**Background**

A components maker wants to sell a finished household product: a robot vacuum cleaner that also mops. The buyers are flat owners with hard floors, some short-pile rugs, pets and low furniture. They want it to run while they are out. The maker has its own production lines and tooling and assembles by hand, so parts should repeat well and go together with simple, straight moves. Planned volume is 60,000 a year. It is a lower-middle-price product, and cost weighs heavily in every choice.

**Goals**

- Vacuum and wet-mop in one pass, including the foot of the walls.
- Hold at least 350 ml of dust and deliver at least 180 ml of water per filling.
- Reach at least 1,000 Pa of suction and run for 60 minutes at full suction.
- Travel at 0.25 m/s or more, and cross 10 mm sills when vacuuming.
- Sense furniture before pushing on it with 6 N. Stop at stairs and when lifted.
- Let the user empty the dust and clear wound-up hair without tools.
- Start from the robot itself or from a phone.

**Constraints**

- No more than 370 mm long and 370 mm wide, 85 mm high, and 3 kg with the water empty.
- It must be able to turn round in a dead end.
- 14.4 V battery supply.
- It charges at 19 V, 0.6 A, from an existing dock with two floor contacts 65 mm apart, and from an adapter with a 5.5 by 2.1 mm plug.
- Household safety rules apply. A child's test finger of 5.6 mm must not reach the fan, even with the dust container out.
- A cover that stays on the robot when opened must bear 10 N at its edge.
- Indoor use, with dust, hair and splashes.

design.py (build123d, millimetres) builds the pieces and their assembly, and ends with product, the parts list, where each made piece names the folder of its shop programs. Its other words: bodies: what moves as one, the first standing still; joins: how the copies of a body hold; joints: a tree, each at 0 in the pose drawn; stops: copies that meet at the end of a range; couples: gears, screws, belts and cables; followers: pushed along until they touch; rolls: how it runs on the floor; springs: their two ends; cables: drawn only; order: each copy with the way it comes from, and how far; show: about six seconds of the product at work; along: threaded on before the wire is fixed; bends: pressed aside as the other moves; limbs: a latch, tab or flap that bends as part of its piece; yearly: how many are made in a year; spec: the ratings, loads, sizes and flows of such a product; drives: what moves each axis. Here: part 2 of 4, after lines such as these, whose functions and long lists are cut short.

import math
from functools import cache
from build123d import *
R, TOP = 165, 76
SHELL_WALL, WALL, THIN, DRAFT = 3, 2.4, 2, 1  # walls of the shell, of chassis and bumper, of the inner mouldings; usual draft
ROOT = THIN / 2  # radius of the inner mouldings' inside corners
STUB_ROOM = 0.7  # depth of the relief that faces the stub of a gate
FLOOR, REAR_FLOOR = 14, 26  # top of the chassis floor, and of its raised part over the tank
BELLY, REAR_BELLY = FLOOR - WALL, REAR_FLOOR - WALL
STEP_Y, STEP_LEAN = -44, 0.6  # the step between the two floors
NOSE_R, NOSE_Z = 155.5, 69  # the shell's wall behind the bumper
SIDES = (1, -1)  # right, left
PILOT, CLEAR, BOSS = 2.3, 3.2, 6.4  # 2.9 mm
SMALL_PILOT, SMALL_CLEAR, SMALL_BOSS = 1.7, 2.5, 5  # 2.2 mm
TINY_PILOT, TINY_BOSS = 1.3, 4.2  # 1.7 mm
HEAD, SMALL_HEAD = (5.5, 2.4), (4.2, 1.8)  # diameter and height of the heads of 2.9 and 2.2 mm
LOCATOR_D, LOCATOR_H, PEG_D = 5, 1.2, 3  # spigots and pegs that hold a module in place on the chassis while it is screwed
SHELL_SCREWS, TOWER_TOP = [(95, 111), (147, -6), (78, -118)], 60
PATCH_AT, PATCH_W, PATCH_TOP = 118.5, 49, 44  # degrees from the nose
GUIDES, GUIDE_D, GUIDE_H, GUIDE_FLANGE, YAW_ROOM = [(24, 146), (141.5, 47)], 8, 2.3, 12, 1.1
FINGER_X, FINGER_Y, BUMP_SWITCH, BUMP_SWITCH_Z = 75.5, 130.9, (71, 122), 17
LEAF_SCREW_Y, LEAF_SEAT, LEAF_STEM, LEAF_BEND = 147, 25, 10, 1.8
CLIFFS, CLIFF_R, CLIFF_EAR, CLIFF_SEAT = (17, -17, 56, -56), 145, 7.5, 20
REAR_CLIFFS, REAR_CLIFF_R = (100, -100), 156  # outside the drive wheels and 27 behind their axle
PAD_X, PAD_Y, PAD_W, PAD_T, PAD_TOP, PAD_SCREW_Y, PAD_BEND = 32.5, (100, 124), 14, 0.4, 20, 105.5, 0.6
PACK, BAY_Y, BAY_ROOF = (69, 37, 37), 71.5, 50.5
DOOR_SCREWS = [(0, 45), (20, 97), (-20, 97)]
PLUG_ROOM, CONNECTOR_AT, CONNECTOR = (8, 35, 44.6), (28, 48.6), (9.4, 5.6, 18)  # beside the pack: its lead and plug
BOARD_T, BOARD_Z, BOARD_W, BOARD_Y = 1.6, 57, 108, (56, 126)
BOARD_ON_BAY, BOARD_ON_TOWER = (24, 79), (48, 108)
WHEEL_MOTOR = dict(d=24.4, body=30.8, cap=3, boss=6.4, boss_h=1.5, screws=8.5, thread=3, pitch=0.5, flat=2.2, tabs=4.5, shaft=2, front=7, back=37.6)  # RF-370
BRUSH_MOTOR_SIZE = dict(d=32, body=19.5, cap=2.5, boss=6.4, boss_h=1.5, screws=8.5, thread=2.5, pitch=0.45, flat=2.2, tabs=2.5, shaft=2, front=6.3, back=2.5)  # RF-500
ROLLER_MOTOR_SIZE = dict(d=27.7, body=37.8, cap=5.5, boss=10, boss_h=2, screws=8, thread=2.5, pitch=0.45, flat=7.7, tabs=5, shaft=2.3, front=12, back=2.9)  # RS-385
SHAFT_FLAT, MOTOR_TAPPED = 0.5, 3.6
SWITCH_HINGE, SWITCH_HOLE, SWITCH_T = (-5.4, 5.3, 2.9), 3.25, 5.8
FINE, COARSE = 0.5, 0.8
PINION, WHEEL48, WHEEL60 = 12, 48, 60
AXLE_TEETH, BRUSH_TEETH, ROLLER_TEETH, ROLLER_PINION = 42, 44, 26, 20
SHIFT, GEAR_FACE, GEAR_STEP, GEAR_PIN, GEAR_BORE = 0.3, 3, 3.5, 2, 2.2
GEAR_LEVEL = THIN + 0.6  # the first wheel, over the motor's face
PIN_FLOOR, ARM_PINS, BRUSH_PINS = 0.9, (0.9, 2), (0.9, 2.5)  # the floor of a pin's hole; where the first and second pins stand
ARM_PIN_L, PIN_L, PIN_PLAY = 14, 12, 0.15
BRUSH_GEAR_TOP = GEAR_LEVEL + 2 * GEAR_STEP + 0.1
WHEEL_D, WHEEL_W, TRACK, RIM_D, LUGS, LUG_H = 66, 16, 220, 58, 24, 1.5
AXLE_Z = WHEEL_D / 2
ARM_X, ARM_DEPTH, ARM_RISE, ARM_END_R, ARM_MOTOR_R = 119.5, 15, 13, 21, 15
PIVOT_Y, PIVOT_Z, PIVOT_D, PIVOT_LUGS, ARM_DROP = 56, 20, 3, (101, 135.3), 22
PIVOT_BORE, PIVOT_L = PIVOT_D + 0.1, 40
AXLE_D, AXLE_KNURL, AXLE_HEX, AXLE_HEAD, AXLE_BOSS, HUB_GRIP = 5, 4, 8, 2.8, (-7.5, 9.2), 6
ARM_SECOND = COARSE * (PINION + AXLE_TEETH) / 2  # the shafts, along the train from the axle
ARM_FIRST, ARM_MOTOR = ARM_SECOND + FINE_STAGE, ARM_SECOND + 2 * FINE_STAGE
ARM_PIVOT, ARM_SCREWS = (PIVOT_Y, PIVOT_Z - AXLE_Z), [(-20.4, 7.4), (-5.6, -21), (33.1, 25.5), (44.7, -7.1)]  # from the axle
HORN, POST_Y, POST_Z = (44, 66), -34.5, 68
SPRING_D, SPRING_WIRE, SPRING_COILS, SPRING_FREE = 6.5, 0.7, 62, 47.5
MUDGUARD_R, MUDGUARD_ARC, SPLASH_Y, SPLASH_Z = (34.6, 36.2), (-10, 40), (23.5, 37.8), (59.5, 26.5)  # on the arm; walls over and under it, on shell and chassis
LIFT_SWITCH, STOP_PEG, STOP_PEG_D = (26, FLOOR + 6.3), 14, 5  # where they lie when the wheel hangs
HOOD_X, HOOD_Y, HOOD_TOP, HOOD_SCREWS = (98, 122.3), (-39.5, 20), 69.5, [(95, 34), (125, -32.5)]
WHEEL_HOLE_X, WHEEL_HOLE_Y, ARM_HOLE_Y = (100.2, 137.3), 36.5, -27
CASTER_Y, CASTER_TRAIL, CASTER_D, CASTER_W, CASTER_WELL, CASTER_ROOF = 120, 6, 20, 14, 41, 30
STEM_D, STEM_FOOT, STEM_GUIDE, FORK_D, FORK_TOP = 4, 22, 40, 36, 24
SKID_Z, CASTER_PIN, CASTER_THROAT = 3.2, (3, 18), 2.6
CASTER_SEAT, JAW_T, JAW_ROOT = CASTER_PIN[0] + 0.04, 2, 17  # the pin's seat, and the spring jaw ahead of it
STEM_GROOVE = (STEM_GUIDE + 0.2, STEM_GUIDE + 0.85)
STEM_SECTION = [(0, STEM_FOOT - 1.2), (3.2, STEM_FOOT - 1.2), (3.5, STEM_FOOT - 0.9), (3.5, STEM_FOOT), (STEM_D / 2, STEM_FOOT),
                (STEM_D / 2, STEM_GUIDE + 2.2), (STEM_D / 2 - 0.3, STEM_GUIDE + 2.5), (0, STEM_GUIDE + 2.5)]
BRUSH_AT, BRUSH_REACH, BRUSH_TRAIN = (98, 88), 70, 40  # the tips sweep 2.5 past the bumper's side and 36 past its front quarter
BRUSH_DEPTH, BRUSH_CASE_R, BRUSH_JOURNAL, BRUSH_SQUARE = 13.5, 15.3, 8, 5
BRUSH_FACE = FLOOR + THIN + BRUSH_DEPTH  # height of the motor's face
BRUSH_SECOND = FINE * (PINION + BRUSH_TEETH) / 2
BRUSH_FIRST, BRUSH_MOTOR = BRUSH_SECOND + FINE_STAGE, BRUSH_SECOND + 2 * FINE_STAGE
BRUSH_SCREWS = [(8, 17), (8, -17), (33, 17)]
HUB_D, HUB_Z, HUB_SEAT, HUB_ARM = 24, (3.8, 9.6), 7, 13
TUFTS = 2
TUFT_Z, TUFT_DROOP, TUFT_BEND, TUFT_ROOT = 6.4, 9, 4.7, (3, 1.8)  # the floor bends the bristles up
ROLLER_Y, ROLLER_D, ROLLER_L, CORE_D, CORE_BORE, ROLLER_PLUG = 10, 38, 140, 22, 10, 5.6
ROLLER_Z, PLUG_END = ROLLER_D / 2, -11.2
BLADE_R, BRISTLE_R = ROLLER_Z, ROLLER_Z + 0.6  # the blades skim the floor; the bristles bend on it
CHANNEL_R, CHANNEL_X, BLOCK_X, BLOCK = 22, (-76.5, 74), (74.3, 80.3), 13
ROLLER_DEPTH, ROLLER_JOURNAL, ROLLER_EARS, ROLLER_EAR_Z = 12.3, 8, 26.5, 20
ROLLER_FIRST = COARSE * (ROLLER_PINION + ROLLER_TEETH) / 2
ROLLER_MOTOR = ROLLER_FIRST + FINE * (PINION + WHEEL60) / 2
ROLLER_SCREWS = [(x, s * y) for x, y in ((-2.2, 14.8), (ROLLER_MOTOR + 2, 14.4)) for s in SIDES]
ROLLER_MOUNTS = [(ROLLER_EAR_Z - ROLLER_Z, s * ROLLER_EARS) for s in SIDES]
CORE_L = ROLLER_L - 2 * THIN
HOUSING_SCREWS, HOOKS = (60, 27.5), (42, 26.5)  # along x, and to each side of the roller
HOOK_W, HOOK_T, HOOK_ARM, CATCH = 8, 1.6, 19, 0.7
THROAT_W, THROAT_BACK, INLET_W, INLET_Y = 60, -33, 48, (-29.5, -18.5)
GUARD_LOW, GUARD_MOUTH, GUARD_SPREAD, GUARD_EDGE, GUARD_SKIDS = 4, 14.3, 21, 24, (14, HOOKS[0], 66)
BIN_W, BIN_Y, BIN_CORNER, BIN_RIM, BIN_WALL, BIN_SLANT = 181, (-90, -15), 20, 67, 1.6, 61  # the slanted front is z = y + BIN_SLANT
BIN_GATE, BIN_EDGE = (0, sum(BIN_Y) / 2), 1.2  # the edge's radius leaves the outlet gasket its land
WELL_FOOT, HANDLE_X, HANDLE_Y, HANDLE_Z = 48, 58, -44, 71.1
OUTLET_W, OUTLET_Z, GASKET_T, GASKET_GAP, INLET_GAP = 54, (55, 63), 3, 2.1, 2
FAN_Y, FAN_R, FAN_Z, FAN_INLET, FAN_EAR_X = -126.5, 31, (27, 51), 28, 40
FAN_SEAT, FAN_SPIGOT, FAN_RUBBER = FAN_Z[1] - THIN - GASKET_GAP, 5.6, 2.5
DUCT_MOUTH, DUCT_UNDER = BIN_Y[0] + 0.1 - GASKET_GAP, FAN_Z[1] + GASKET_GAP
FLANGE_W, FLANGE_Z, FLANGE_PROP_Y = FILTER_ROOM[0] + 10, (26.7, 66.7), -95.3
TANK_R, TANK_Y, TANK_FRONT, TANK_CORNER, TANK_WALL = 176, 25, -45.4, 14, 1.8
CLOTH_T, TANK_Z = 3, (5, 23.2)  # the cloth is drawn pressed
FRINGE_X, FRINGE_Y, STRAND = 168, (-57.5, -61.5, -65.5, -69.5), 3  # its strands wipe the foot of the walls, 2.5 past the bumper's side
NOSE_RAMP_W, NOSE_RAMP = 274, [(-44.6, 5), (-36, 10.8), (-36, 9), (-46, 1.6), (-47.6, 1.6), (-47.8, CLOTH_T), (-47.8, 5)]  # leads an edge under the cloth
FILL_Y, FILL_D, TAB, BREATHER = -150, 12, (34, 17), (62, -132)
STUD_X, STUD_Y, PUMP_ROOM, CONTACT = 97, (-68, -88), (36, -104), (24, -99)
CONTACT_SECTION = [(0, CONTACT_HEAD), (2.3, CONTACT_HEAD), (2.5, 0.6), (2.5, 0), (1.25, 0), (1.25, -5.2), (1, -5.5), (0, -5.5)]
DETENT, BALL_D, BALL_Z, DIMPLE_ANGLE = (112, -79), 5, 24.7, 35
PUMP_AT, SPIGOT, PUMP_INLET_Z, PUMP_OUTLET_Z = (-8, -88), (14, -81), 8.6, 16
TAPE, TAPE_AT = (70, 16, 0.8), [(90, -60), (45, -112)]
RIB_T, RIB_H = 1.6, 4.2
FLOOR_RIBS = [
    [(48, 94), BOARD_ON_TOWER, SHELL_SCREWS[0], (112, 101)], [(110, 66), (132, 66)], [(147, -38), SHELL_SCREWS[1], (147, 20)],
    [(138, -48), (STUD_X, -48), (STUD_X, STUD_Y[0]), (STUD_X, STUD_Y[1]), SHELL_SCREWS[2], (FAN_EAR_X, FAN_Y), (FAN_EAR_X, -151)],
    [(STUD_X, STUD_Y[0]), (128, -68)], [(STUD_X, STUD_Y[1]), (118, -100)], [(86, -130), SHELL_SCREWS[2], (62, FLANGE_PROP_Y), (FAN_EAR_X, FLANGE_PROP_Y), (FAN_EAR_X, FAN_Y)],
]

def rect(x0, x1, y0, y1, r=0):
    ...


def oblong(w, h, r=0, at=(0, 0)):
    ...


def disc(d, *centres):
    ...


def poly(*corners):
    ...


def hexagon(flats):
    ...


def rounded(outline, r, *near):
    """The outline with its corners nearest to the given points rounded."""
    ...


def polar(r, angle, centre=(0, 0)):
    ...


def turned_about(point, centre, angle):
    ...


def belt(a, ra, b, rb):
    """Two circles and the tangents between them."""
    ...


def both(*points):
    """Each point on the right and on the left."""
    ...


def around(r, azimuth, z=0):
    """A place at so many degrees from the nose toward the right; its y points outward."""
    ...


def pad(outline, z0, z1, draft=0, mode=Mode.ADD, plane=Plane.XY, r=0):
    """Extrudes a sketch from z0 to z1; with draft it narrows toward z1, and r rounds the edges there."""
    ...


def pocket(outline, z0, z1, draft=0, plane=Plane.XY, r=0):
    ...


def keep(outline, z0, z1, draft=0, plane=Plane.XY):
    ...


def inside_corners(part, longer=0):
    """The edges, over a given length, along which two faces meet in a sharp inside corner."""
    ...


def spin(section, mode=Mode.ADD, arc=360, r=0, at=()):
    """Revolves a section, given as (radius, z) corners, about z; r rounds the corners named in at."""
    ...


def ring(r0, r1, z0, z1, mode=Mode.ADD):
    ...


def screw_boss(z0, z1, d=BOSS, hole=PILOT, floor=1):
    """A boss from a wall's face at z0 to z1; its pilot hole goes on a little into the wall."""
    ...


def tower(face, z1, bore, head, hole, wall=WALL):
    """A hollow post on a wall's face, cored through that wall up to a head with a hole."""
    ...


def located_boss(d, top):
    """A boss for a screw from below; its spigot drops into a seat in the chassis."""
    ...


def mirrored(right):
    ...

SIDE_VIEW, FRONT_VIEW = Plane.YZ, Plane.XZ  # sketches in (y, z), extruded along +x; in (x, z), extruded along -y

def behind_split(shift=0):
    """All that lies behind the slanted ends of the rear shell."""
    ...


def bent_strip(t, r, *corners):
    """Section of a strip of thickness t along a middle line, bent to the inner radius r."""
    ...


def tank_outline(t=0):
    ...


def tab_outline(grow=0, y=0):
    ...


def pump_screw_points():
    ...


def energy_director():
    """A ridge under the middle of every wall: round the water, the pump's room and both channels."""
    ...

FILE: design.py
def make_tank_base():
    """The horn bears on its underside, 2 from the seam. It is drawn as it lies before the ridge melts down"""
    low = TANK_Z[0]
    with BuildPart() as base:
        pad(tank_outline(TANK_WALL + 0.15) - tank_outline(TANK_WALL + 1.35), low, low + 1.6)  # tongue that locates the weld
        with Locations(*both((STUD_X, 0))):
            pocket(oblong(20, 8, at=(0, TANK_FRONT)), low, TOP)
        pocket(oblong(2 * PUMP_ROOM[0] + 3, 8, at=(0, TANK_FRONT)), low, TOP)
        pad(tank_outline(), CLOTH_T, low)
        add(energy_director())
        pad(poly(*NOSE_RAMP), -NOSE_RAMP_W / 2, NOSE_RAMP_W / 2, plane=SIDE_VIEW)
        with Locations(*pump_screw_points()):
            screw_boss(low, low + 6, SMALL_BOSS, SMALL_PILOT, 0.5)
        pad(disc(3.2, SPIGOT), low, low + 5, DRAFT)
        pocket(disc(1.4, SPIGOT), CLOTH_T, low + 5)
        pocket(disc(2, (SPIGOT[0], PUMP_ROOM[1] + 8)), CLOTH_T, low)  # drains the pump's room
        pocket(oblong(230, 2.4, 1, (0, SPIGOT[1])), CLOTH_T, CLOTH_T + 0.8)  # spreads the water over the cloth
        with Locations(*both(*TAPE_AT)):
            pocket(oblong(TAPE[0] + 0.6, TAPE[1] + 0.6), CLOTH_T, CLOTH_T + TAPE[2])
    return base.part


def make_fill_plug():
    with BuildPart() as plug:
        pad(tab_outline(), 0, 2, 5)
        pad(rect(TAB[0] / 2 - 1, TAB[0] / 2 + 1.5, -4, 4, 1), 0.8, 2)  # lip for a fingernail
        r = FILL_D / 2 + 0.35
        spin([(3.5, 0), (r, 0), (r, -2), (r + 0.45, -2.4), (r + 0.45, -3), (r - 1, -5.5), (3.7, -5.5)])  # its bead snaps under the neck
    return plug.part


def make_cloth():
    with BuildPart() as cloth:
        pad(tank_outline() & rect(-R, R, -R, min(y for y, _ in NOSE_RAMP) - 0.3), 0, CLOTH_T)
        pad(Sketch() + [oblong(2 * FRINGE_X, STRAND, at=(0, y)) for y in FRINGE_Y], 0, CLOTH_T)  # the fringe
    return cloth.part


def make_inlet_seal():
    """A grommet for the notch in the pump room's wall; its flanges grip the wall's faces"""
    half = PUMP_INLET_Z - TANK_Z[0]
    with BuildPart() as seal:
        pad(oblong(8.8, 2 * half + 0.8), -2.6, 1.1)
        for z0, z1 in ((-2.6, -1.35), (-0.15, 1.1)):
            pad(rect(-5.6, 5.6, -half - 0.4, half + 1.6), z0, z1)
        pocket(disc(2.8), -2.6, 1.1)
    return seal.part


def make_tank_contact():
    with BuildPart() as stud:
        spin(CONTACT_SECTION)
    return stud.part


# ================================================================ chassis
def step_section(t=0):
    """The room under the raised floor, seen from the side, grown by t."""
    return poly((STEP_Y + t, BELLY), (STEP_Y + t - STEP_LEAN, REAR_BELLY + t), (-R - 5, REAR_BELLY + t), (-R - 5, BELLY))


def bay_plan(grow=0):
    return oblong(PACK[0] + 1.6 + 2 * grow, PACK[1] + 1.6 + 2 * grow, 1.5 + grow, (0, BAY_Y))


def plug_room(grow=0):
    left, right, rear = PLUG_ROOM
    return rect(left - grow, right + grow, rear - grow, BAY_Y, 1.5 + grow)


def bay_outline(grow=0):
    """The bay with the plug's room."""
    (left, _, rear), x, y = PLUG_ROOM, PACK[0] / 2 + 0.8 + grow, PACK[1] / 2 + 0.8 + grow
    corners = (left - grow, rear - grow), (x, rear - grow), (x, BAY_Y + y), (-x, BAY_Y + y), (-x, BAY_Y - y)
    knee = left - grow, BAY_Y - y
    return rounded(rounded(poly(*corners, knee), 2 + grow, *corners), 3.2 - grow, knee)


def ramp_section(t=0):
    """The floor of the throat, which leads the dust up to the bin; t inside it."""
    foot, back, head = ROLLER_Y - CHANNEL_R + 1, THROAT_BACK + THIN + 0.8, REAR_FLOOR - 2.5
    return poly((foot - 2.2 * t, FLOOR), (back + 0.2 + t, head - 1.6 * t), (back + t, FLOOR))


def brush_place(side):
    """The side brush drive: z points down from the motor's face, x from the brush to the motor."""
    way = polar(1, 180 + BRUSH_TRAIN)
    return Location(Plane((side * BRUSH_AT[0], BRUSH_AT[1], BRUSH_FACE), x_dir=(side * way[0], way[1], 0), z_dir=(0, 0, -1)))


def brush_screw_points():
    return [tuple((brush_place(s) * Pos(*p)).position)[:2] for s in SIDES for p in BRUSH_SCREWS]


def beside_roller(x, dy):
    return both((x, ROLLER_Y + dy), (x, ROLLER_Y - dy))


def cliff_places():
    return [around(CLIFF_R, a) for a in CLIFFS] + [around(REAR_CLIFF_R, a) for a in REAR_CLIFFS]


def head_skid(face, head, high):
    """A rib of 27 degrees that leads a sill under a screw's head; the screw stands on the origin, its head under the face."""
    start, low = head / 2 + 0.4, face - high - 0.2
    with BuildPart() as skid:
        pad(poly((start, face), (start, low), (start + 0.5, low), (start + 0.5 + 2 * (face - low), face)), -RIB_T, RIB_T, plane=SIDE_VIEW)
        keep(oblong(RIB_T, 2 * R), face, low, DRAFT)
    return skid.part


def stud_points():
    return both(*[(STUD_X, y) for y in STUD_Y])


def switch_peg():
    """It locates a microswitch by one hole; a screw holds it by the other."""
    pad(disc(1.9), 0, 2.8)


def bump_switch_holes(outward):
    return both((BUMP_SWITCH[0] + outward * SWITCH_HOLE, BUMP_SWITCH[1]))


def post_gusset():
    """It ties a spring post to the raised floor."""
    foot, rear = STEP_Y + 1.5, POST_Y - 17.5
    with BuildPart() as gusset:
        pad(poly((POST_Y - 3.2, FLOOR), (foot, FLOOR), (foot, REAR_FLOOR), (rear, REAR_FLOOR), (rear, REAR_FLOOR + RIB_H), (POST_Y - 3.2, POST_Z - 12)), -2, 2, plane=SIDE_VIEW)
        keep(oblong(2.2, 2 * R), FLOOR, POST_Z, 0.6)
    return gusset.part


def wheel_opening(side):
    """Room for the wheel, the arm and the arm's rear screws."""
    inboard, outboard = WHEEL_HOLE_X
    parts = (inboard, ARM_X + 0.2, -WHEEL_HOLE_Y, WHEEL_HOLE_Y), (ARM_X - 2, outboard, ARM_HOLE_Y, WHEEL_HOLE_Y), (ARM_X, outboard + 2, ARM_HOLE_Y, 3)
    return Sketch() + [rect(side * x0, side * x1, y0, y1, 1) for x0, x1, y0, y1 in parts]


def bin_curb():
    """It locates the bin, keeps the wires out of its way and spilt dust in its bay."""
    top = WELL_FOOT - 1
    with BuildPart() as curb:
        pad(bin_plan(-2), FLOOR, top, 0.6)
        pocket(bin_plan(0.2), FLOOR, top, -0.6)
        for gap in (oblong(FLANGE_W + 2, 2 * R), rect(-R, R, BIN_Y[1] - 9, 0)):
            pocket(gap, FLOOR, top, -0.6)
    return curb.part


def panel_props():
    """They stand behind the switch panel's flange, so that rocker, jack and their wires stay on the chassis."""
    inside = R - SHELL_WALL - 1.58
    with BuildPart() as props:
        with Locations(*both((PATCH_W / 2, inside - 5))):
            pad(oblong(2.2, 9), REAR_FLOOR, PATCH_TOP, 0.6)
        keep(disc(2 * inside), REAR_FLOOR, PATCH_TOP, DRAFT)
    return props.part


def shell_seat():
    """Where the shell's rim stands in front of the step, the corner stays sharp."""
    with BuildPart() as seat:
        ring(R - SHELL_WALL - 0.3, R + 1, FLOOR, FLOOR + WALL)
        pocket(step_section(WALL), -R - 5, R + 5, plane=SIDE_VIEW)
        keep(rect(-R - 5, R + 5, STEP_Y, STEP_Y + 2 * WALL), FLOOR, REAR_FLOOR)
    return seat.part


def make_chassis():
    roof, well, root = BAY_ROOF + WALL, CASTER_WELL + 2 * THIN, WALL / 2
    with BuildPart() as ribs:  # they locate the shell's rim
        pad(disc(2 * (NOSE_R - SHELL_WALL - 0.3)) - disc(2 * (NOSE_R - SHELL_WALL - 1.8)), FLOOR, FLOOR + 2.5)
        keep(rect(-R, R, PIVOT_Y + 10, R), 0, TOP)
        pad((disc(2 * (R - SHELL_WALL - 0.3)) - disc(2 * (R - SHELL_WALL - 1.8))) & rect(-115, 115, -R, 0), REAR_FLOOR, REAR_FLOOR + 2.5)
    with BuildPart() as chassis:
        pad(disc(2 * R) & behind_split(), BELLY, FLOOR)
        pad(disc(2 * NOSE_R), BELLY, FLOOR)
        pad(step_section(WALL), -R, R, plane=SIDE_VIEW)
        keep(disc(2 * R), 0, TOP)
        add(bin_curb())
        pocket(step_section(), -R, R, plane=SIDE_VIEW)
        # battery bay and caster well
        pad(bay_outline(THIN), FLOOR, roof, 0.8, r=root + THIN)
        pocket(bay_outline(), BELLY, BAY_ROOF, 0.8, r=root)
        with Locations((0, CASTER_Y)):
            pad(disc(well), FLOOR, CASTER_ROOF + WALL, DRAFT, r=root + THIN)
            pad(disc(STEM_D + 5), CASTER_ROOF + WALL, STEM_GUIDE, DRAFT)
            pocket(disc(CASTER_WELL), BELLY, CASTER_ROOF, DRAFT, r=root)
        fillet(inside_corners(chassis.part, 5), root)
        # ramp, and props behind the duct's flange; their roots are small, since housing and duct stand close by
        add(ramp())
        add(ramp(THIN), mode=Mode.SUBTRACT)
        with Locations(*both((FAN_EAR_X + 11, FLANGE_PROP_Y))):
            pad(oblong(26, 2.2), REAR_FLOOR, WELL_FOOT - 2.5, 0.6)
        fillet(inside_corners(chassis.part, 5), ROOT / 2)
        add(shell_seat(), mode=Mode.SUBTRACT)
        pocket(oblong(CONNECTOR[0] + 0.3, CONNECTOR[1] + 0.3, at=CONNECTOR_AT), BAY_ROOF - WALL, roof)
        pocket(disc(STEM_D + 0.35, (0, CASTER_Y)), CASTER_ROOF, STEM_GUIDE, 0.55)
        # reliefs under the gates of the bin, the side window and the switch panel
        pocket(disc(8, BIN_GATE) + disc(4.5, *both(polar(R - SHELL_WALL - 0.5, 90 - PATCH_AT))), REAR_FLOOR, REAR_FLOOR - STUB_ROOM, 30)
        add(ribs.part)
        for line in FLOOR_RIBS:  # they tie posts and bosses together
            face = FLOOR if line[0][1] > STEP_Y else REAR_FLOOR
            for s in SIDES:
                for (x0, y0), (x1, y1) in zip(line, line[1:]):
                    pad(belt((s * x0, y0), RIB_T / 2, (s * x1, y1), RIB_T / 2), face, face + RIB_H, DRAFT)
        # roller opening
        pocket(rect(CHANNEL_X[0] - ROLLER_DEPTH - THIN - 0.6, BLOCK_X[1] + 0.4, ROLLER_Y - CHANNEL_R + THIN - 0.3, ROLLER_Y + CHANNEL_R - THIN + 0.3, 1), BELLY, FLOOR)
        pocket(hook_slots(1.2), BELLY, FLOOR)
        pocket(disc(CLEAR, *beside_roller(*HOUSING_SCREWS), *both(*HOOD_SCREWS), *brush_screw_points()), BELLY, FLOOR)
        pocket(disc(LOCATOR_D + 0.15, *beside_roller(*HOUSING_SCREWS), *both(*HOOD_SCREWS)), FLOOR - LOCATOR_H, FLOOR)
        pocket(disc(BRUSH_JOURNAL + 5.4, *both(BRUSH_AT)) + disc(PEG_D + 0.15, *both(polar(BRUSH_MOTOR, 180 + BRUSH_TRAIN, BRUSH_AT))), BELLY, FLOOR)
        # ribs ahead of the screw heads; those further back pass a sill while the drive wheels lift the body
        with Locations(*both((HOUSING_SCREWS[0], ROLLER_Y + HOUSING_SCREWS[1]), HOOD_SCREWS[0]), *brush_screw_points()[2::3]):
            add(head_skid(BELLY, *HEAD))
        # wheel openings, pivot lugs and spring posts
        for s in SIDES:
            pocket(wheel_opening(s), BELLY, FLOOR)
        with Locations(*both(*[(x + 2, PIVOT_Y) for x in PIVOT_LUGS])):
            pad(oblong(4.1, 9, 1), FLOOR, PIVOT_Z + 4.5, 0.6)
            pocket(disc(PIVOT_BORE, (0, PIVOT_Z)), -3, 3, plane=SIDE_VIEW)  # a slip fit: the shell keeps the pin in; without the shell it pulls out by its head
        with Locations(*both(((WHEEL_HOLE_X[0] + ARM_X) / 2, SPLASH_Y[1]))):  # catch what the tyres throw forward
            pad(oblong(ARM_X - WHEEL_HOLE_X[0] - 1, RIB_T + 0.2), FLOOR, SPLASH_Z[1], 0.6)
        with Locations(*both((spring_x(), 0))):
            add(post_gusset())
        with Locations(*both((spring_x(), POST_Y))):
            tower(FLOOR, POST_Z - 7, 5.4, WALL, PILOT - 0.14)
            screw_boss(POST_Z - 7, POST_Z, BOSS - 1.2, floor=0)
        # posts for shell, main board and blower
        for x, y in both(*SHELL_SCREWS):
            with Locations((x, y)):
                tower(FLOOR if y > STEP_Y else REAR_FLOOR, TOWER_TOP, 7.6, WALL, CLEAR)
        with Locations(*both(BOARD_ON_TOWER)):
            tower(FLOOR, BOARD_Z, 4.2, 7, SMALL_PILOT)
        with Locations(*both(BOARD_ON_BAY)):
            screw_boss(roof, BOARD_Z, SMALL_BOSS, SMALL_PILOT, 1.4)
        with Locations(*both((FAN_EAR_X, FAN_Y))):
            tower(REAR_FLOOR, FAN_SEAT, 7.6, WALL, PILOT - 0.12)
            screw_boss(FAN_SEAT, DUCT_UNDER, FAN_SPIGOT, floor=0)  # the screw seats on it, not on the rubber
        # bosses for screws from below
        for points, face in ((DOOR_SCREWS + both(*GUIDES, (PAD_X, PAD_SCREW_Y)), FLOOR), (stud_points(), REAR_FLOOR)):
            with Locations(*points):
                pad(disc(SMALL_BOSS + 0.4), face, face + 5.5, DRAFT)
                pocket(disc(SMALL_PILOT), face - WALL, face + 4.3, 0.55)
        for at, d, collar, deep in ((CONTACT, 4, 5.2, 0.6), (DETENT, 6, 6.5, 1)):  # spring pins and ball plungers: the tank presses each onto its collar
            with Locations(*both(at)):
                pad(disc(d + 3.6), REAR_FLOOR, REAR_FLOOR + 4, DRAFT)
                pocket(disc(d - 0.06), REAR_BELLY, REAR_FLOOR + 4)
                pocket(disc(collar + 0.2), REAR_BELLY, REAR_BELLY + deep)
        # seats of leaf, pads, cliff sensors and bump switches
        with Locations((0, LEAF_SCREW_Y)):
            screw_boss(FLOOR, LEAF_SEAT)
        with Locations(*both((PAD_X, 0))):
            for y, inward in zip(PAD_Y, SIDES):
                pocket(rect(-PAD_W / 2 - 0.3, PAD_W / 2 + 0.3, y - 0.5 * inward, y + 0.9 * inward), BELLY, FLOOR)
        with Locations(*cliff_places()):
            pocket(oblong(13.4, 5, 1), BELLY, FLOOR)
        with Locations(*[p * Pos(0, -CLIFF_EAR) for p in cliff_places()]):
            screw_boss(FLOOR, CLIFF_SEAT, SMALL_BOSS, SMALL_PILOT, 0.5)
        with Locations(*bump_switch_holes(-1)):
            screw_boss(FLOOR, BUMP_SWITCH_Z, TINY_BOSS, TINY_PILOT, 1.6)
        with Locations(*[(x, y, BUMP_SWITCH_Z) for x, y in bump_switch_holes(1)]):
            pad(oblong(2.6, 6, 0.5, (0, 1.5)), FLOOR - BUMP_SWITCH_Z, 0)
            switch_peg()
        # props behind the switch panel
        with Locations(around(0, PATCH_AT)):
            add(panel_props())
    return chassis.part


def ramp(t=0):
    half = THROAT_W / 2 - THIN - 0.6 - t
    with BuildPart() as wedge:
        pad(ramp_section(t), -half, half, plane=SIDE_VIEW)
        if t:
            box = ramp_section(t).bounding_box()
            pad(rect(-half, half, box.min.X, box.max.X), BELLY, FLOOR)
        keep(oblong(2 * half, 2 * R), BELLY, TOP / 2, DRAFT)
    return wedge.part


def make_door():
    with BuildPart() as door:
        pad(bay_plan(2.5) + plug_room(1.5), BELLY, BELLY - THIN)
        for x, y in DOOR_SCREWS:
            ahead = 3.2 if y > BAY_Y else 0  # carries the rib ahead of the screw's head
            pad(belt((x, y + ahead), 4, (x, BAY_Y), 6), BELLY, BELLY - THIN)
        with Locations(*DOOR_SCREWS):
            add(head_skid(BELLY - THIN, *SMALL_HEAD))
        pad(bay_plan(-0.3) - bay_plan(-1.3), BELLY, BELLY + 0.5)  # the rim on which the pack stands
        pocket(disc(SMALL_CLEAR, *DOOR_SCREWS), BELLY, BELLY - THIN)
    return door.part


def pad_line():
    """The pad lies flat under the chassis; its ends turn up into slots, and the rear one takes the wire."""
    return (PAD_Y[0], PAD_TOP), (PAD_Y[0], BELLY - PAD_T / 2), (PAD_Y[1], BELLY - PAD_T / 2), (PAD_Y[1], FLOOR)


def make_charging_pad():
    with BuildPart() as contact:
        pad(bent_strip(PAD_T, PAD_BEND, *pad_line()), -PAD_W / 2, PAD_W / 2, plane=SIDE_VIEW)
        keep(rect(-PAD_W / 2, PAD_W / 2, 0, PAD_TOP, 1), -R, 0, plane=FRONT_VIEW)
        pocket(disc(SMALL_CLEAR, (0, PAD_SCREW_Y)), BELLY - PAD_T, BELLY)
    return contact.part


def make_pack_cushion():
    with BuildPart() as cushion:
        pad(oblong(60, 20, 2), 0, 2)
    return cushion.part


# ================================================================ gears; all teeth and pins are greased before their case is shut
@cache
def teeth(count, module, shift=0):
    """Involute spur teeth of 20 degrees, one of them on +x, each thinned by a tenth of the module."""
    alpha, pitch = math.radians(20), module * count / 2
    base, tip, root = pitch * math.cos(alpha), pitch + module * (0.95 + shift), pitch - module * (1.25 - shift)
    start = max(base, root)

    def half(r):
        a = math.acos(base / r)
        return math.degrees((math.pi / 2 + 2 * shift * math.tan(alpha) - 0.1) / count + math.tan(alpha) - alpha - math.tan(a) + a)

    flank = [(r, half(r)) for r in (start, (start + tip) / 2, tip)]
    edges = []
    for k in range(count):
        middle = 360 * k / count
        rise, fall = [polar(r, middle - a) for r, a in flank], [polar(r, middle + a) for r, a in flank[::-1]]
        gap = [polar(root, middle + flank[0][1]), polar(root, middle + 360 / count - flank[0][1])]
        run = [fall[-1], *gap, polar(start, middle + 360 / count - flank[0][1])] if start > root else gap
        edges += [Edge.make_three_point_arc(*rise), Edge.make_line(rise[-1], fall[0]), Edge.make_three_point_arc(*fall)]
        edges += [Edge.make_line(a, b) for a, b in zip(run, run[1:])]
    return Face(Wire(edges))


def cluster(wheel, pinion, module, face, shift):
    """A fine wheel with a pinion on it, for a 2 mm pin."""
    with BuildPart() as gear:
        pad(teeth(wheel, FINE, -SHIFT), 0, GEAR_FACE)
        pad(teeth(pinion, module, shift), GEAR_FACE, GEAR_FACE + face)
        pocket(disc(GEAR_BORE), 0, GEAR_FACE + face)
    return gear


def make_first_gear():
    return cluster(WHEEL48, PINION, FINE, 4, SHIFT).part


def make_second_gear():
    return cluster(WHEEL48, PINION, COARSE, 5.5, SHIFT).part


def make_roller_cluster():
    with BuildPart() as gear:
        add(cluster(WHEEL60, ROLLER_PINION, COARSE, 5.5, 0).part)
        spin([(2.8, GEAR_FACE - 0.5), (5, GEAR_FACE - 0.5), (5.2, GEAR_FACE + 5.5), (2.6, GEAR_FACE + 5.5)], Mode.SUBTRACT)
    return gear.part


def flatted(shaft, less=0):
    """Section of a motor's shaft with its flat."""
    return disc(shaft - less) & rect(-shaft, (shaft - less) / 2 - SHAFT_FLAT, -shaft, shaft)


def motor_pinion(shaft, tight):
    with BuildPart() as gear:
        pad(teeth(PINION, FINE, SHIFT), 0, 4)
        pocket(flatted(shaft, tight), 0, 4)
    return gear.part


def make_pinion():
    with BuildPart() as gear:
        add(motor_pinion(WHEEL_MOTOR["shaft"], 0.05))
        pocket(disc(WHEEL_MOTOR["shaft"] + 0.6), 0, 0.5, 35)  # lead-in
    return gear.part


def make_roller_pinion():
    """Of steel: at 8000 rpm and full load, acetal on acetal would wear through. The flat drives it, and retaining compound holds it."""
    return motor_pinion(ROLLER_MOTOR_SIZE["shaft"], -0.06)


def make_axle_gear():
    with BuildPart() as gear:
        pad(teeth(AXLE_TEETH, COARSE, -SHIFT), 0.3, 5.1)
        pad(disc(12), 0, 0.3)
        ring(6.6, 13.6, 2.3, 5.1, Mode.SUBTRACT)
        pocket(hexagon(AXLE_HEX - 0.04), 2.1, 5.1)
        pocket(hexagon(AXLE_HEX + 0.6), 5.1, 4.6, 35)  # lead-in
        pocket(disc(AXLE_D - 0.1), 0, 2.1)
    return gear.part


def make_brush_gear():
    """z as in its gear case. It runs on a steel pin level with its teeth, and in the bush below."""
    top, foot = BRUSH_GEAR_TOP, BRUSH_FACE - HUB_Z[1]
    with BuildPart() as gear:
        pad(teeth(BRUSH_TEETH, FINE, -SHIFT), top, top + GEAR_FACE)
        pad(disc(11), top + GEAR_FACE, BRUSH_DEPTH - 0.2)
        pad(disc(BRUSH_JOURNAL - 0.1), BRUSH_DEPTH - 0.2, foot)
        pad(oblong(BRUSH_SQUARE, BRUSH_SQUARE, 0.6), foot, BRUSH_FACE - HUB_SEAT)
        pocket(disc(GEAR_PIN + 0.1), top, PIN_FLOOR + PIN_L + 0.4)
        pocket(disc(GEAR_PIN + 0.7), top, top + 0.4, 40)
        pocket(disc(SMALL_PILOT), top, BRUSH_FACE - HUB_SEAT)
    return gear.part


def make_roller_gear():
    """z as in its gear case. The square plug is tapered, so that the roller tilts off it."""
    with BuildPart() as gear:
        pad(teeth(ROLLER_TEETH, COARSE), THIN + 0.5, THIN + 5.3)
        pad(disc(11), THIN + 0.5, THIN + 0.2)
        pad(disc(ROLLER_JOURNAL - 0.1), THIN + 0.2, -5.2)
        pad(disc(ROLLER_JOURNAL - 0.1), -5.2, -6.2, 8)
        pad(oblong(ROLLER_PLUG, ROLLER_PLUG, 0.8), -6.2, PLUG_END, 7)
        ring(3.6, 7.4, THIN + 2.5, THIN + 5.3, Mode.SUBTRACT)
        pocket(disc(2.8), THIN + 5.3, PLUG_END, 0.7)
    return gear.part


# ================================================================ gear cases; z = 0 is the motor's face
def case_wall(outline, depth):
    """An open box; outline(t) lies t inside its foot."""
    pad(outline(0), 0, depth, DRAFT)
    pocket(outline(THIN - 0.15), depth, THIN, DRAFT, r=ROOT)


def bush_seat(d, floor, mouth, grip=3):
    """A tight land at the floor, and a taper that leads the bush in."""
    land = floor + math.copysign(grip, mouth - floor)
    pocket(disc(d), floor, land)
    pocket(disc(d), land, mouth, -2)


def cover_lip(outline, depth):
    pad(outline(THIN) - outline(THIN + 1), depth, depth - 1.2)


def pin_boss(z0, z1, hole, floor):
    """Blind in case and cover, so that the pin is shut in."""
    pad(disc(4.4), z0, z1, 0.6)
    pocket(disc(hole), z1, floor)


def motor_seat(motor):
    pocket(disc(motor["boss"] + 0.1), 0, THIN)
    pocket(disc(motor["thread"] + 0.3, (0, motor["screws"]), (0, -motor["screws"])), 0, THIN)


def on_arm(along, across=0):
    """A point of the arm, with x forward and y up from the axle."""
    return turned_about((along, across), (0, 0), ARM_RISE)


def hanging(y, z):
    """The point of the arm that comes to (y, z) when the wheel hangs."""
    y, z = turned_about((y, z), (PIVOT_Y, PIVOT_Z), -ARM_DROP)
    return y, z - AXLE_Z


def arm_outline(t=0):
    return belt((0, 0), ARM_END_R - t, on_arm(ARM_MOTOR), ARM_MOTOR_R - t)


def spring_x():
    return ARM_X + ARM_DEPTH + THIN / 2


def mudguard():
    """It lies between the tyre and the motor."""
    (inner, outer), end = MUDGUARD_R, PIVOT_LUGS[0] - ARM_X
    with BuildPart() as guard:
        spin([(inner - 0.1, 0), (outer + 0.1, 0), (outer - 0.1, end), (inner + 0.1, end)])
        keep(poly((0, 0), *[polar(2 * outer, a) for a in MUDGUARD_ARC]), 0, end, 0.6)
    return guard.part


def make_right_arm_case():
    inboard, outboard = PIVOT_LUGS[0] + 4.25 - ARM_X, PIVOT_LUGS[1] - 0.25 - ARM_X
    with BuildPart() as case:
        pad(belt(ARM_PIVOT, 3.7, on_arm(ARM_MOTOR), 11), 0, THIN)
        pad(belt(ARM_PIVOT, 1.2, on_arm(ARM_MOTOR), 1.2), THIN, ARM_DEPTH - 1, 0.6)  # rib from the pivot's tube to the wall
        with Locations(*ARM_SCREWS):
            pad(disc(SMALL_BOSS + 0.2), 0, ARM_DEPTH, DRAFT)
        case_wall(arm_outline, ARM_DEPTH)
        add(mudguard())
        pad(disc(13.4), 0, AXLE_BOSS[0], DRAFT)
        pad(disc(13.4), THIN, AXLE_BOSS[1], DRAFT)
        fillet(inside_corners(case.part, 25), ROOT / 2)  # roots of the axle's boss and the mudguard
        pocket(disc(SMALL_PILOT, *ARM_SCREWS), ARM_DEPTH, 0, 0.55)
        with Locations(ARM_PIVOT):
            for end in (inboard, outboard):
                pad(disc(7.7), 0, end, DRAFT)
            for end in (inboard, outboard):
                pocket(disc(PIVOT_D + 0.2), 0, end, -0.55)
        for end in AXLE_BOSS:
            pocket(disc(AXLE_D + 2.2), end, 0, DRAFT)
        bush_seat(8.92, AXLE_BOSS[0] + 5, AXLE_BOSS[0])
        bush_seat(8.92, AXLE_BOSS[1] - 5, AXLE_BOSS[1])
        for along, level, floor in zip((ARM_FIRST, ARM_SECOND), (GEAR_LEVEL, GEAR_LEVEL + GEAR_STEP), ARM_PINS):
            with Locations(on_arm(along)):
                pin_boss(THIN, level - 0.2, GEAR_PIN - 0.03, floor)
        with Locations(Location(on_arm(ARM_MOTOR), ARM_RISE)):
            motor_seat(WHEEL_MOTOR)
    return case.part


def lift_switch_place():
    return Location((*hanging(*LIFT_SWITCH), ARM_DEPTH + THIN), (0, 0, 180 - ARM_DROP))

def make_right_arm_cover():
    eye, outside = (HORN[0], HORN[1] - AXLE_Z), ARM_DEPTH + THIN
    with BuildPart() as cover:
        pad(arm_outline(0.25) + belt(eye, 3.2, on_arm(ARM_MOTOR - 2, 3), 9) + disc(SMALL_BOSS, *ARM_SCREWS), ARM_DEPTH, outside)
        cover_lip(arm_outline, ARM_DEPTH)
        pocket(disc(SMALL_CLEAR, *ARM_SCREWS, eye), ARM_DEPTH, outside)
        for along, end, foot in zip((ARM_FIRST, ARM_SECOND), (GEAR_LEVEL + 7, GEAR_LEVEL + GEAR_STEP + 8.5), ARM_PINS):
            with Locations(on_arm(along)):
                pin_boss(ARM_DEPTH, end + 0.2, GEAR_PIN + 0.05, foot + ARM_PIN_L + PIN_PLAY)
        with Locations(hanging(STOP_PEG, FLOOR + STOP_PEG_D / 2)):  # lands on the chassis when the wheel hangs
            pad(disc(STOP_PEG_D), outside, outside + 3)
            pocket(disc(1.8), outside + 3, outside, DRAFT)
        with Locations(lift_switch_place() * Pos(SWITCH_HOLE, 0)):
            switch_peg()
        with Locations(lift_switch_place() * Pos(-SWITCH_HOLE, 0)):
            pad(disc(TINY_BOSS), -THIN, -4.8, DRAFT)
            pocket(disc(TINY_PILOT), 0, -4.8, 0.55)
    return cover.part


def make_left_arm_case():
    return mirrored(make_right_arm_case())


def make_left_arm_cover():
    return mirrored(make_right_arm_cover())


def axle_section():
    head, shoulder = AXLE_BOSS[1] + 2.3, AXLE_BOSS[0] - 0.2
    end, r = shoulder - 9, AXLE_D / 2 - 0.02
    return [(0, head + AXLE_HEAD), (r, head + AXLE_HEAD), (r, shoulder + 0.3), (AXLE_KNURL / 2, shoulder), (AXLE_KNURL / 2, end + 0.4), (AXLE_KNURL / 2 - 0.3, end), (0, end)]


def make_axle():
    top = axle_section()[0][1]
    with BuildPart() as axle:
        spin(axle_section())
        pad(hexagon(AXLE_HEX), top - AXLE_HEAD, top)
    return axle.part


def rim(mode):
    """The hub's outside; six ribs key the tyre."""
    pad(disc(RIM_D), 0, WHEEL_W, DRAFT, mode)
    with PolarLocations(RIM_D / 2 - 0.2, 6, 30):
        pad(oblong(2.2, 4), 0, WHEEL_W - 3, DRAFT, mode)


def make_wheel_hub():
    """z = 0 is its flat, inboard face."""
    boss = ARM_X + AXLE_BOSS[0] - 0.2 - (TRACK - WHEEL_W) / 2
    with BuildPart() as hub:
        rim(Mode.ADD)
        pocket(disc(RIM_D - 2 * THIN), WHEEL_W, THIN, DRAFT)
        pad(disc(9.4), THIN, boss, DRAFT)
        fillet(inside_corners(hub.part, 20), ROOT)
        with PolarLocations(0, 3):
            pad(oblong(RIM_D - 3, 1.4), THIN, 7, 0.6)
        pocket(disc(AXLE_KNURL - 0.07), 0, HUB_GRIP)
        pocket(disc(AXLE_KNURL - 0.07), HUB_GRIP, boss, -1)
    return hub.part


def make_tyre():
    """Two staggered rows of lugs; it is moulded over the hub."""
    root = WHEEL_D / 2 - LUG_H
    with BuildPart() as tyre:
        pad(disc(2 * root), 0, WHEEL_W)
        for row in (0, 1):
            with PolarLocations(0, LUGS, 180 / LUGS * row):
                pad(poly((root - 1, -2.9), (WHEEL_D / 2, -2), (WHEEL_D / 2, 2), (root - 1, 2.9)), row * WHEEL_W / 2, (row + 1) * WHEEL_W / 2)
        keep(disc(WHEEL_D), 0, WHEEL_W)
        rim(Mode.SUBTRACT)
    return tyre.part


def spring_ends():
    """(y, z) of the two hooks."""
    return (HORN[0] - 3.2, HORN[1]), (POST_Y + 2.75, HORN[1])


def make_arm_spring():
    with BuildPart() as spring:
        ring(SPRING_D / 2 - SPRING_WIRE, SPRING_D / 2, 0, math.dist(*spring_ends()))
    return spring.part


def hood_body(t=0):
    back, top = HOOD_Y[0] + t, HOOD_TOP - t
    side = rounded(poly((back, FLOOR), (WHEEL_HOLE_Y + t, FLOOR), (WHEEL_HOLE_Y + t - 0.8, top), (back + 0.8, top)), 32 - t, (back, top))
    with BuildPart() as body:
        pad(side, 0, R, plane=SIDE_VIEW)
        keep(rect(HOOD_X[0] + t, HOOD_X[1] - t, -R, R), FLOOR, TOP, 0.6)
        flanks = body.faces().sort_by(Axis.X)
        rims = ShapeList([*flanks[0].edges(), *flanks[-1].edges()])
        fillet(rims.filter_by_position(Axis.Y, -R, HOOD_Y[1]).filter_by_position(Axis.Z, FLOOR + 1, TOP), ROOT + THIN - t)
    return body.part


def hood_notch():
    """Its upper edge stops the arm."""
    lean = math.radians(ARM_RISE) - math.asin((ARM_END_R - ARM_MOTOR_R) / ARM_MOTOR)

    def back_of_arm(y):
        return y, AXLE_Z + ARM_END_R / math.cos(lean) + y * math.tan(lean)

    return poly((ARM_HOLE_Y - 0.8, FLOOR), (ARM_HOLE_Y + 1, 47), back_of_arm(-14), back_of_arm(WHEEL_HOLE_Y + 5), (WHEEL_HOLE_Y + 5, FLOOR))


def hood_front():
    """What is cut away ahead, as room for the motor."""
    return poly((HOOD_Y[1], TOP), (HOOD_Y[1] + 5, REAR_FLOOR), (WHEEL_HOLE_Y - 0.7, REAR_FLOOR - 0.6), (WHEEL_HOLE_Y, FLOOR), (R, FLOOR), (R, TOP))


def make_right_hood():
    with BuildPart() as hood:
        add(hood_body())
        add(hood_body(THIN), mode=Mode.SUBTRACT)
        pocket(hood_front(), 0, R, plane=SIDE_VIEW)
        pocket(hood_notch(), TRACK / 2, R, plane=SIDE_VIEW)
        pocket(rect(HOOD_X[0] + THIN - 0.4, R, WHEEL_HOLE_Y - 4, R), FLOOR, TOP, 0.6)  # room for the mudguard
        with Locations(*HOOD_SCREWS):
            located_boss(BOSS + 0.6, FLOOR)
    return hood.part


def make_left_hood():
    return mirrored(make_right_hood())


# ================================================================ caster
def caster_cheeks():
    """Their front edges are skids of 25 degrees, which lift the wheel onto a sill."""
    side = poly((-FORK_D, STEM_FOOT), (-FORK_D, BELLY), (-CASTER_TRAIL - 7.5, BELLY), (-CASTER_TRAIL - 5.5, SKID_Z), (3 - CASTER_TRAIL, SKID_Z),
                (FORK_D / 2 - 3, BELLY), (FORK_D, BELLY), (FORK_D, STEM_FOOT))
    with BuildPart() as cheeks:
        with Locations(*both((CASTER_W / 2 + 1.8, 0))):
            pad(oblong(3.2, FORK_D), STEM_FOOT, SKID_Z, 0.55)
        keep(side, -FORK_D, FORK_D, plane=SIDE_VIEW)
        keep(disc(FORK_D - 0.8), 0, STEM_FOOT)
    return cheeks.part


def caster_notch():
    """The wheel's pin clicks in from below, and is pulled out with the wheel to clear hair."""
    y, z, half = -CASTER_TRAIL, CASTER_D / 2, CASTER_THROAT / 2
    right = [(half, z), (half, z - 1.3), (half + 0.8, SKID_Z)]
    return disc(CASTER_SEAT, (y, z)) + poly(*[(y + dy, h) for dy, h in right], *[(y - dy, h) for dy, h in right[::-1]])


def caster_slits():
    """They free the front jaw of each notch as a spring; the seat over the pin, the rear jaw and the wall at the pin's end stay rigid."""
    y, z = -CASTER_TRAIL, CASTER_D / 2
    face, back = y + CASTER_SEAT / 2, y + CASTER_SEAT / 2 + JAW_T
    edge = (y + 0.2, SKID_Z), (y + 0.35, JAW_ROOT)
    behind = poly(*edge, (face - 0.1, JAW_ROOT), (face, z), (y + 1, z))
    ahead = poly((back - 0.2, SKID_Z), (back, JAW_ROOT), (back + 1.2, JAW_ROOT), (back + 3.5, SKID_Z))
    mouth = caster_notch() & poly(*edge, (back, JAW_ROOT), (back, SKID_Z))
    return rounded(behind, 0.4, (y, JAW_ROOT), (face, JAW_ROOT)) + rounded(ahead, 0.4, (back, JAW_ROOT), (back + 1.2, JAW_ROOT)) + mouth


def make_caster_fork():
    end = CASTER_PIN[1] / 2 + 0.1
    with BuildPart() as fork:
        pad(disc(FORK_D), BELLY, FORK_TOP, DRAFT, r=ROOT + 1.8)
        pocket(disc(FORK_D - 3.6), BELLY, STEM_FOOT, DRAFT)
        add(caster_cheeks())
        pad(disc(STEM_D + 5), FORK_TOP, CASTER_ROOF, DRAFT)
        fillet(inside_corners(fork.part, 12), ROOT)  # along the roof
        pocket(disc(STEM_D - 0.06), STEM_FOOT, CASTER_ROOF)
        pocket(caster_notch(), -end, end, plane=SIDE_VIEW)
        pocket(caster_slits(), -end - THIN, end + THIN, plane=SIDE_VIEW)
    return fork.part


def make_caster_wheel():
    half, r = CASTER_W / 2, CASTER_D / 2
    with BuildPart() as wheel:
        with BuildSketch(Plane.XZ):
            with BuildLine():
                crown = ThreePointArc((r - 2, -half), (r, 0), (r - 2, half))
                Polyline(crown @ 1, (r - 3.6, half), (r - 3.8, 1), (3.6, 1), (3.4, half), (1.6, half),
                         (1.6, -half), (3.4, -half), (3.6, -1), (r - 3.8, -1), (r - 3.6, -half), crown @ 0)
            make_face()
        revolve(axis=Axis.Z)
    return wheel.part


def make_caster_stem():
    with BuildPart() as stem:
        spin(STEM_SECTION)
        ring(1.6, STEM_D, *STEM_GROOVE, Mode.SUBTRACT)  # DIN 6799 3.2
    return stem.part


# ================================================================ side brushes
def brush_outline(t=0):
    return belt((0, 0), BRUSH_CASE_R - t, (BRUSH_MOTOR, 0), BRUSH_CASE_R - t)


def make_brush_case():
    with BuildPart() as case:
        with Locations(*BRUSH_SCREWS):
            pad(disc(BOSS + 0.2), 0, BRUSH_DEPTH, DRAFT)
        case_wall(brush_outline, BRUSH_DEPTH)
        pocket(disc(PILOT, *BRUSH_SCREWS), BRUSH_DEPTH, 0, 0.55)
        for along, level, floor in zip((BRUSH_FIRST, BRUSH_SECOND, 0), (GEAR_LEVEL, GEAR_LEVEL + GEAR_STEP, GEAR_LEVEL + GEAR_STEP - 0.2), (*BRUSH_PINS, PIN_FLOOR)):
            with Locations((along, 0)):
                pin_boss(THIN, level - 0.2, GEAR_PIN - 0.03, floor)
        with Locations((BRUSH_MOTOR, 0)):
            motor_seat(BRUSH_MOTOR_SIZE)
    return case.part


def make_brush_cover():
    outside, foot = BRUSH_DEPTH + THIN, BRUSH_FACE - HUB_Z[1] - 1
    with BuildPart() as cover:
        pad(brush_outline(0.25) + disc(BOSS, *BRUSH_SCREWS), BRUSH_DEPTH, outside)
        cover_lip(brush_outline, BRUSH_DEPTH)
        pocket(disc(CLEAR, *BRUSH_SCREWS), BRUSH_DEPTH, outside)
        for along, end, start in zip((BRUSH_FIRST, BRUSH_SECOND), (GEAR_LEVEL + 7, GEAR_LEVEL + GEAR_STEP + 7), BRUSH_PINS):
            with Locations((along, 0)):
                pin_boss(BRUSH_DEPTH, end + 0.2, GEAR_PIN + 0.05, start + PIN_L + PIN_PLAY)
        pad(disc(PEG_D, (BRUSH_MOTOR, 0)), outside, outside + 2, 8)  # clocks the drive on the chassis
        pad(disc(BRUSH_JOURNAL + 5), outside, foot, DRAFT)
        pocket(disc(BRUSH_JOURNAL + 0.6), BRUSH_DEPTH, foot)
        bush_seat(9.92, BRUSH_DEPTH + 4, BRUSH_DEPTH)
    return cover.part


def make_felt_washer():
    with BuildPart() as washer:
        ring(BRUSH_JOURNAL / 2, BRUSH_JOURNAL / 2 + 3, 0, 1)
    return washer.part


def tuft_places():
    """x runs along each tuft, down toward the floor."""
    return [Rot(0, 0, 360 / TUFTS * k) * Pos(HUB_D / 2, 0, TUFT_Z) * Rot(0, TUFT_DROOP, 0) for k in range(TUFTS)]


def make_brush_hub():
    low, top = HUB_Z
    with BuildPart() as hub:
        spin([(2.6, low), (4.4, low), (4.6, top - 1.8), (HUB_D / 2 - 2.2, top - 1.8), (HUB_D / 2 - 2, low), (HUB_D / 2 - 0.8, low), (HUB_D / 2, TUFT_Z), (HUB_D / 2 - 0.6, top),
              (SMALL_CLEAR / 2, top), (SMALL_CLEAR / 2, HUB_SEAT - 1.2), (2.5, HUB_SEAT - 1.2)])
        pocket(oblong(BRUSH_SQUARE + 0.1, BRUSH_SQUARE + 0.1, 0.6), HUB_SEAT, top)
        with Locations(*tuft_places()):
            pad(poly((-3, 0), (-2.6, -2), (2.6, -2), (3, 0), (2.6, 2), (-2.6, 2)), -1.4, HUB_ARM, plane=SIDE_VIEW)
            pocket(oblong(*TUFT_ROOT), 2, HUB_ARM, plane=SIDE_VIEW)
        keep(disc(HUB_D + 2 * HUB_ARM - 1), 0, top)
    return hub.part


def make_tuft():
    length = BRUSH_REACH - HUB_D / 2 - HUB_ARM - 1
    with BuildPart() as tuft:
        pad(oblong(*TUFT_ROOT), 2, HUB_ARM + 2, plane=SIDE_VIEW)
        with Locations(Location((HUB_ARM + 1, 0, 0), (0, -TUFT_BEND, 0))):
            for k in range(-2, 3):  # the bristles fan out
                tip = length - 0.15 * k * k
                pad(poly((0, 0.5 * k - 0.5), (tip, 2 * k - 0.55), (tip, 2 * k + 0.55), (0, 0.5 * k + 0.5)), -TUFT_ROOT[1] / 2, TUFT_ROOT[1] / 2)
    return tuft.part


# ================================================================ roller
def hook_slots(more=0):
    """Their outer edges catch the guard's hooks."""
    x, y = HOOKS
    return Sketch() + [rect(s * x - HOOK_W / 2 - 0.4, s * x + HOOK_W / 2 + 0.4, ROLLER_Y + t * (GUARD_EDGE - 0.2), ROLLER_Y + t * (y + HOOK_T + 0.2 + more)) for s in SIDES for t in SIDES]


def channel_body(t=0):
    """Channel and throat, t inside their outer faces."""
    r, axis = CHANNEL_R - t, (ROLLER_Y, ROLLER_Z)
    arch = (disc(2 * r, axis) & rect(-R, R, polar(r, 3, axis)[1], TOP)) + poly(polar(r, 3, axis), polar(r, 177, axis), (ROLLER_Y - r - 0.3, FLOOR), (ROLLER_Y + r + 0.3, FLOOR))
    slant, back, ridge = BIN_SLANT - math.sqrt(2) * (INLET_GAP + t), THROAT_BACK + t, ROLLER_Y - CHANNEL_R + 0.3 * t
    throat = poly((back, FLOOR), (back + 0.3, back + 0.3 + slant), (ridge, ridge + slant), (ROLLER_Y, ROLLER_Z + r - 0.5), (ROLLER_Y, FLOOR))
    with BuildPart() as body:
        for section, x0, x1 in ((arch, CHANNEL_X[0] + t, CHANNEL_X[1] - t), (throat, t - THROAT_W / 2, THROAT_W / 2 - t)):
            with BuildPart():
                pad(section, x0, x1, plane=SIDE_VIEW)
                keep(rect(x0, x1, -R, R), FLOOR, TOP, 0.6)
    return body.part


def block_pocket(t=0):
    """For the bearing block, t inside its outer faces."""
    half = BLOCK / 2 + 0.25 + THIN - t
    with BuildPart() as body:
        pad(rect(CHANNEL_X[1] - THIN + t * 1.05, BLOCK_X[1] + 0.3 + THIN - t, ROLLER_Y - half, ROLLER_Y + half), FLOOR, ROLLER_Z + BLOCK / 2 + THIN - t, 0.6)
    return body.part


def housing_notches():
    """For the drive's nose and the idle stub: the place along x, and the outline seen from the side."""
    return [(x, belt((ROLLER_Y, ROLLER_Z), r, (ROLLER_Y, 0), r + 1)) for x, r in ((CHANNEL_X[0] + 1, 8.3), (CHANNEL_X[1] - 1, 4.5))]


def make_roller_housing():
    dy, top = HOUSING_SCREWS[1], FLOOR + THIN
    with BuildPart() as housing:
        pad(rect(CHANNEL_X[0], BLOCK_X[1] + 3.5, ROLLER_Y - dy - 3.5, ROLLER_Y + dy + 3.5, 1), FLOOR, top)
        add([channel_body(), block_pocket()])
        add(channel_body(THIN), mode=Mode.SUBTRACT)
        fillet(inside_corners(housing.part, 3).filter_by_position(Axis.X, CHANNEL_X[0] + 1, R), ROOT)
        add(block_pocket(THIN), mode=Mode.SUBTRACT)
        pocket(oblong(2 * STUB_ROOM + 0.2, 4, at=(BLOCK_X[1], ROLLER_Y)), FLOOR, ROLLER_Z + 2, 0.6)  # passes the stub of the block's gate
        with Locations(*[(CHANNEL_X[0] + 2.7, ROLLER_Y + s * ROLLER_EARS) for s in SIDES]):  # lugs for the gear case
            pad(oblong(5.4, 6), top, ROLLER_EAR_Z + 3.2, 0.6)
            pocket(disc(SMALL_PILOT, (0, ROLLER_EAR_Z)), -3, 3, plane=SIDE_VIEW)
        for x, outline in housing_notches():
            pocket(outline, x - 2, x + 2, plane=SIDE_VIEW)
        pocket(rect(-INLET_W / 2, INLET_W / 2, INLET_Y[0] + 1.5, INLET_Y[1] + 1.5, 3), REAR_FLOOR, TOP)
        pocket(hook_slots(), FLOOR, top)
        with Locations(*beside_roller(*HOUSING_SCREWS)):
            located_boss(BOSS, top)
    return housing.part


def roller_outline(t=0):
    """x points up from the roller's axis."""
    return belt((0, 0), 14.3 - t, (ROLLER_FIRST, 0), 18.2 - t) + belt((ROLLER_FIRST, 0), 18.2 - t, (ROLLER_MOTOR, 0), 13.6 - t)


def make_roller_case():
    with BuildPart() as case:
        pad(belt(ROLLER_MOUNTS[0], 3.4, ROLLER_MOUNTS[1], 3.4), 0, THIN)
        with Locations(*ROLLER_SCREWS):
            pad(disc(SMALL_BOSS + 0.2), 0, ROLLER_DEPTH, DRAFT)
        case_wall(roller_outline, ROLLER_DEPTH)
        pocket(disc(SMALL_PILOT, *ROLLER_SCREWS), ROLLER_DEPTH, 0, 0.55)
        pocket(disc(SMALL_CLEAR, *ROLLER_MOUNTS), 0, THIN)
        pad(disc(16), 0, -6, DRAFT)
        bush_seat(11.92, -6, THIN, 6)
        with Locations((ROLLER_FIRST, 0)):
            pin_boss(THIN, THIN + 0.3, GEAR_PIN - 0.03, PIN_FLOOR)
        with Locations((ROLLER_MOTOR, 0)):
            motor_seat(ROLLER_MOTOR_SIZE)
    return case.part


def make_roller_cover():
    outside = ROLLER_DEPTH + THIN
    with BuildPart() as cover:
        pad(roller_outline(0.25) + disc(SMALL_BOSS, *ROLLER_SCREWS), ROLLER_DEPTH, outside)
        cover_lip(roller_outline, ROLLER_DEPTH)
        pocket(disc(SMALL_CLEAR, *ROLLER_SCREWS), ROLLER_DEPTH, outside)
        pad(disc(4.4), ROLLER_DEPTH, THIN + 5.5, 0.6)  # keeps the roller gear in its bush
        pocket(disc(2), outside, ROLLER_DEPTH - 3, DRAFT)
        with Locations((ROLLER_FIRST, 0)):
            pin_boss(ROLLER_DEPTH, THIN + 9.2, GEAR_PIN + 0.05, PIN_FLOOR + PIN_L + PIN_PLAY)
    return cover.part


def dovetail(grow=0):
    floor = CORE_D / 2 - 3.4
    return [(floor - grow, -2.2 - grow), (CORE_D / 2 - 0.8, -1.2 - grow), (CORE_D / 2 - 0.8, 1.2 + grow), (floor - grow, 2.2 + grow)]


def core_section():
    foot = dovetail()
    slot = poly(*foot[:2], (CORE_D, foot[1][1]), (CORE_D, foot[2][1]), *foot[2:])
    return disc(CORE_D) - oblong(CORE_BORE, CORE_BORE, 0.5) - [Rot(0, 0, 90 * k) * slot for k in range(4)]


def blade_section():
    foot = dovetail(0.05)
    return poly(*foot[:2], (CORE_D / 2 + 0.5, -0.8), (BLADE_R, -0.5), (BLADE_R, 0.5), (CORE_D / 2 + 0.5, 0.8), *foot[2:])


def make_roller_core():
    with BuildPart() as core:
        pad(core_section(), -CORE_L / 2, CORE_L / 2)
    return core.part


def make_blade():
    with BuildPart() as blade:
        pad(blade_section(), -CORE_L / 2, CORE_L / 2)
    return blade.part


def make_bristle_strip():
    count = 27
    with BuildPart() as strip:
        pad(poly(*dovetail(-0.02)), -CORE_L / 2, CORE_L / 2)
        with Locations(*[Pos(0, 0, (k - count // 2) * CORE_L / count) for k in range(count)]):
            pad(oblong(3, 4.2), BRISTLE_R, CORE_D / 2 - 1, 3, plane=SIDE_VIEW)
    return strip.part


def roller_cap():
    """z = 0 is its outer face."""
    pad(disc(CORE_D + 4), 0, THIN)
    plug = oblong(CORE_BORE + 0.09, CORE_BORE + 0.09, 0.6)
    pad(plug, THIN, THIN + 5)
    pad(plug, THIN + 5, THIN + 6, 20)  # lead-in


def make_drive_cap():
    with BuildPart() as cap:
        roller_cap()
        pocket(oblong(ROLLER_PLUG + 0.25, ROLLER_PLUG + 0.25, 0.6), 0, THIN + 6, 0.6)
    return cap.part


def make_idle_cap():
    shoulder = ROLLER_L / 2 - BLOCK_X[0]
    with BuildPart() as cap:
        roller_cap()
        pocket(oblong(CORE_BORE - 3.6, CORE_BORE - 3.6, 0.6), THIN + 6, THIN, DRAFT)
        pad(disc(5.4), 0, shoulder, DRAFT)
        pad(disc(4.07), shoulder, shoulder - 3.5)  # 684 bearing
        pad(disc(4.07), shoulder - 3.5, shoulder - 4, 30)
        pocket(disc(1.8), THIN, shoulder + 0.5)
    return cap.part


def make_bearing_block():
    depth = BLOCK_X[1] - BLOCK_X[0]
    with BuildPart() as block:
        pad(oblong(BLOCK, BLOCK, 1.5), 0, depth, 0.6)
        pocket(disc(8.92), 0, 4)  # 684 bearing
        pocket(disc(9.6), 0, 0.5, 35)
        pocket(disc(7.4), 4, 4.6)
    return block.part


def guard_trough(t=0):
    """The trough under the roller, t outside its inner faces."""
    low, top = GUARD_MOUTH + 1.35 * t, GUARD_SPREAD + 1.35 * t
    with BuildPart() as trough:
        pad(poly((ROLLER_Y - low, GUARD_LOW), (ROLLER_Y + low, GUARD_LOW), (ROLLER_Y + top, BELLY), (ROLLER_Y - top, BELLY)), -R, R, plane=SIDE_VIEW)
        keep(oblong(ROLLER_L + 2.6 + 2 * t, 2 * R), BELLY, GUARD_LOW, 2)
    return trough.part
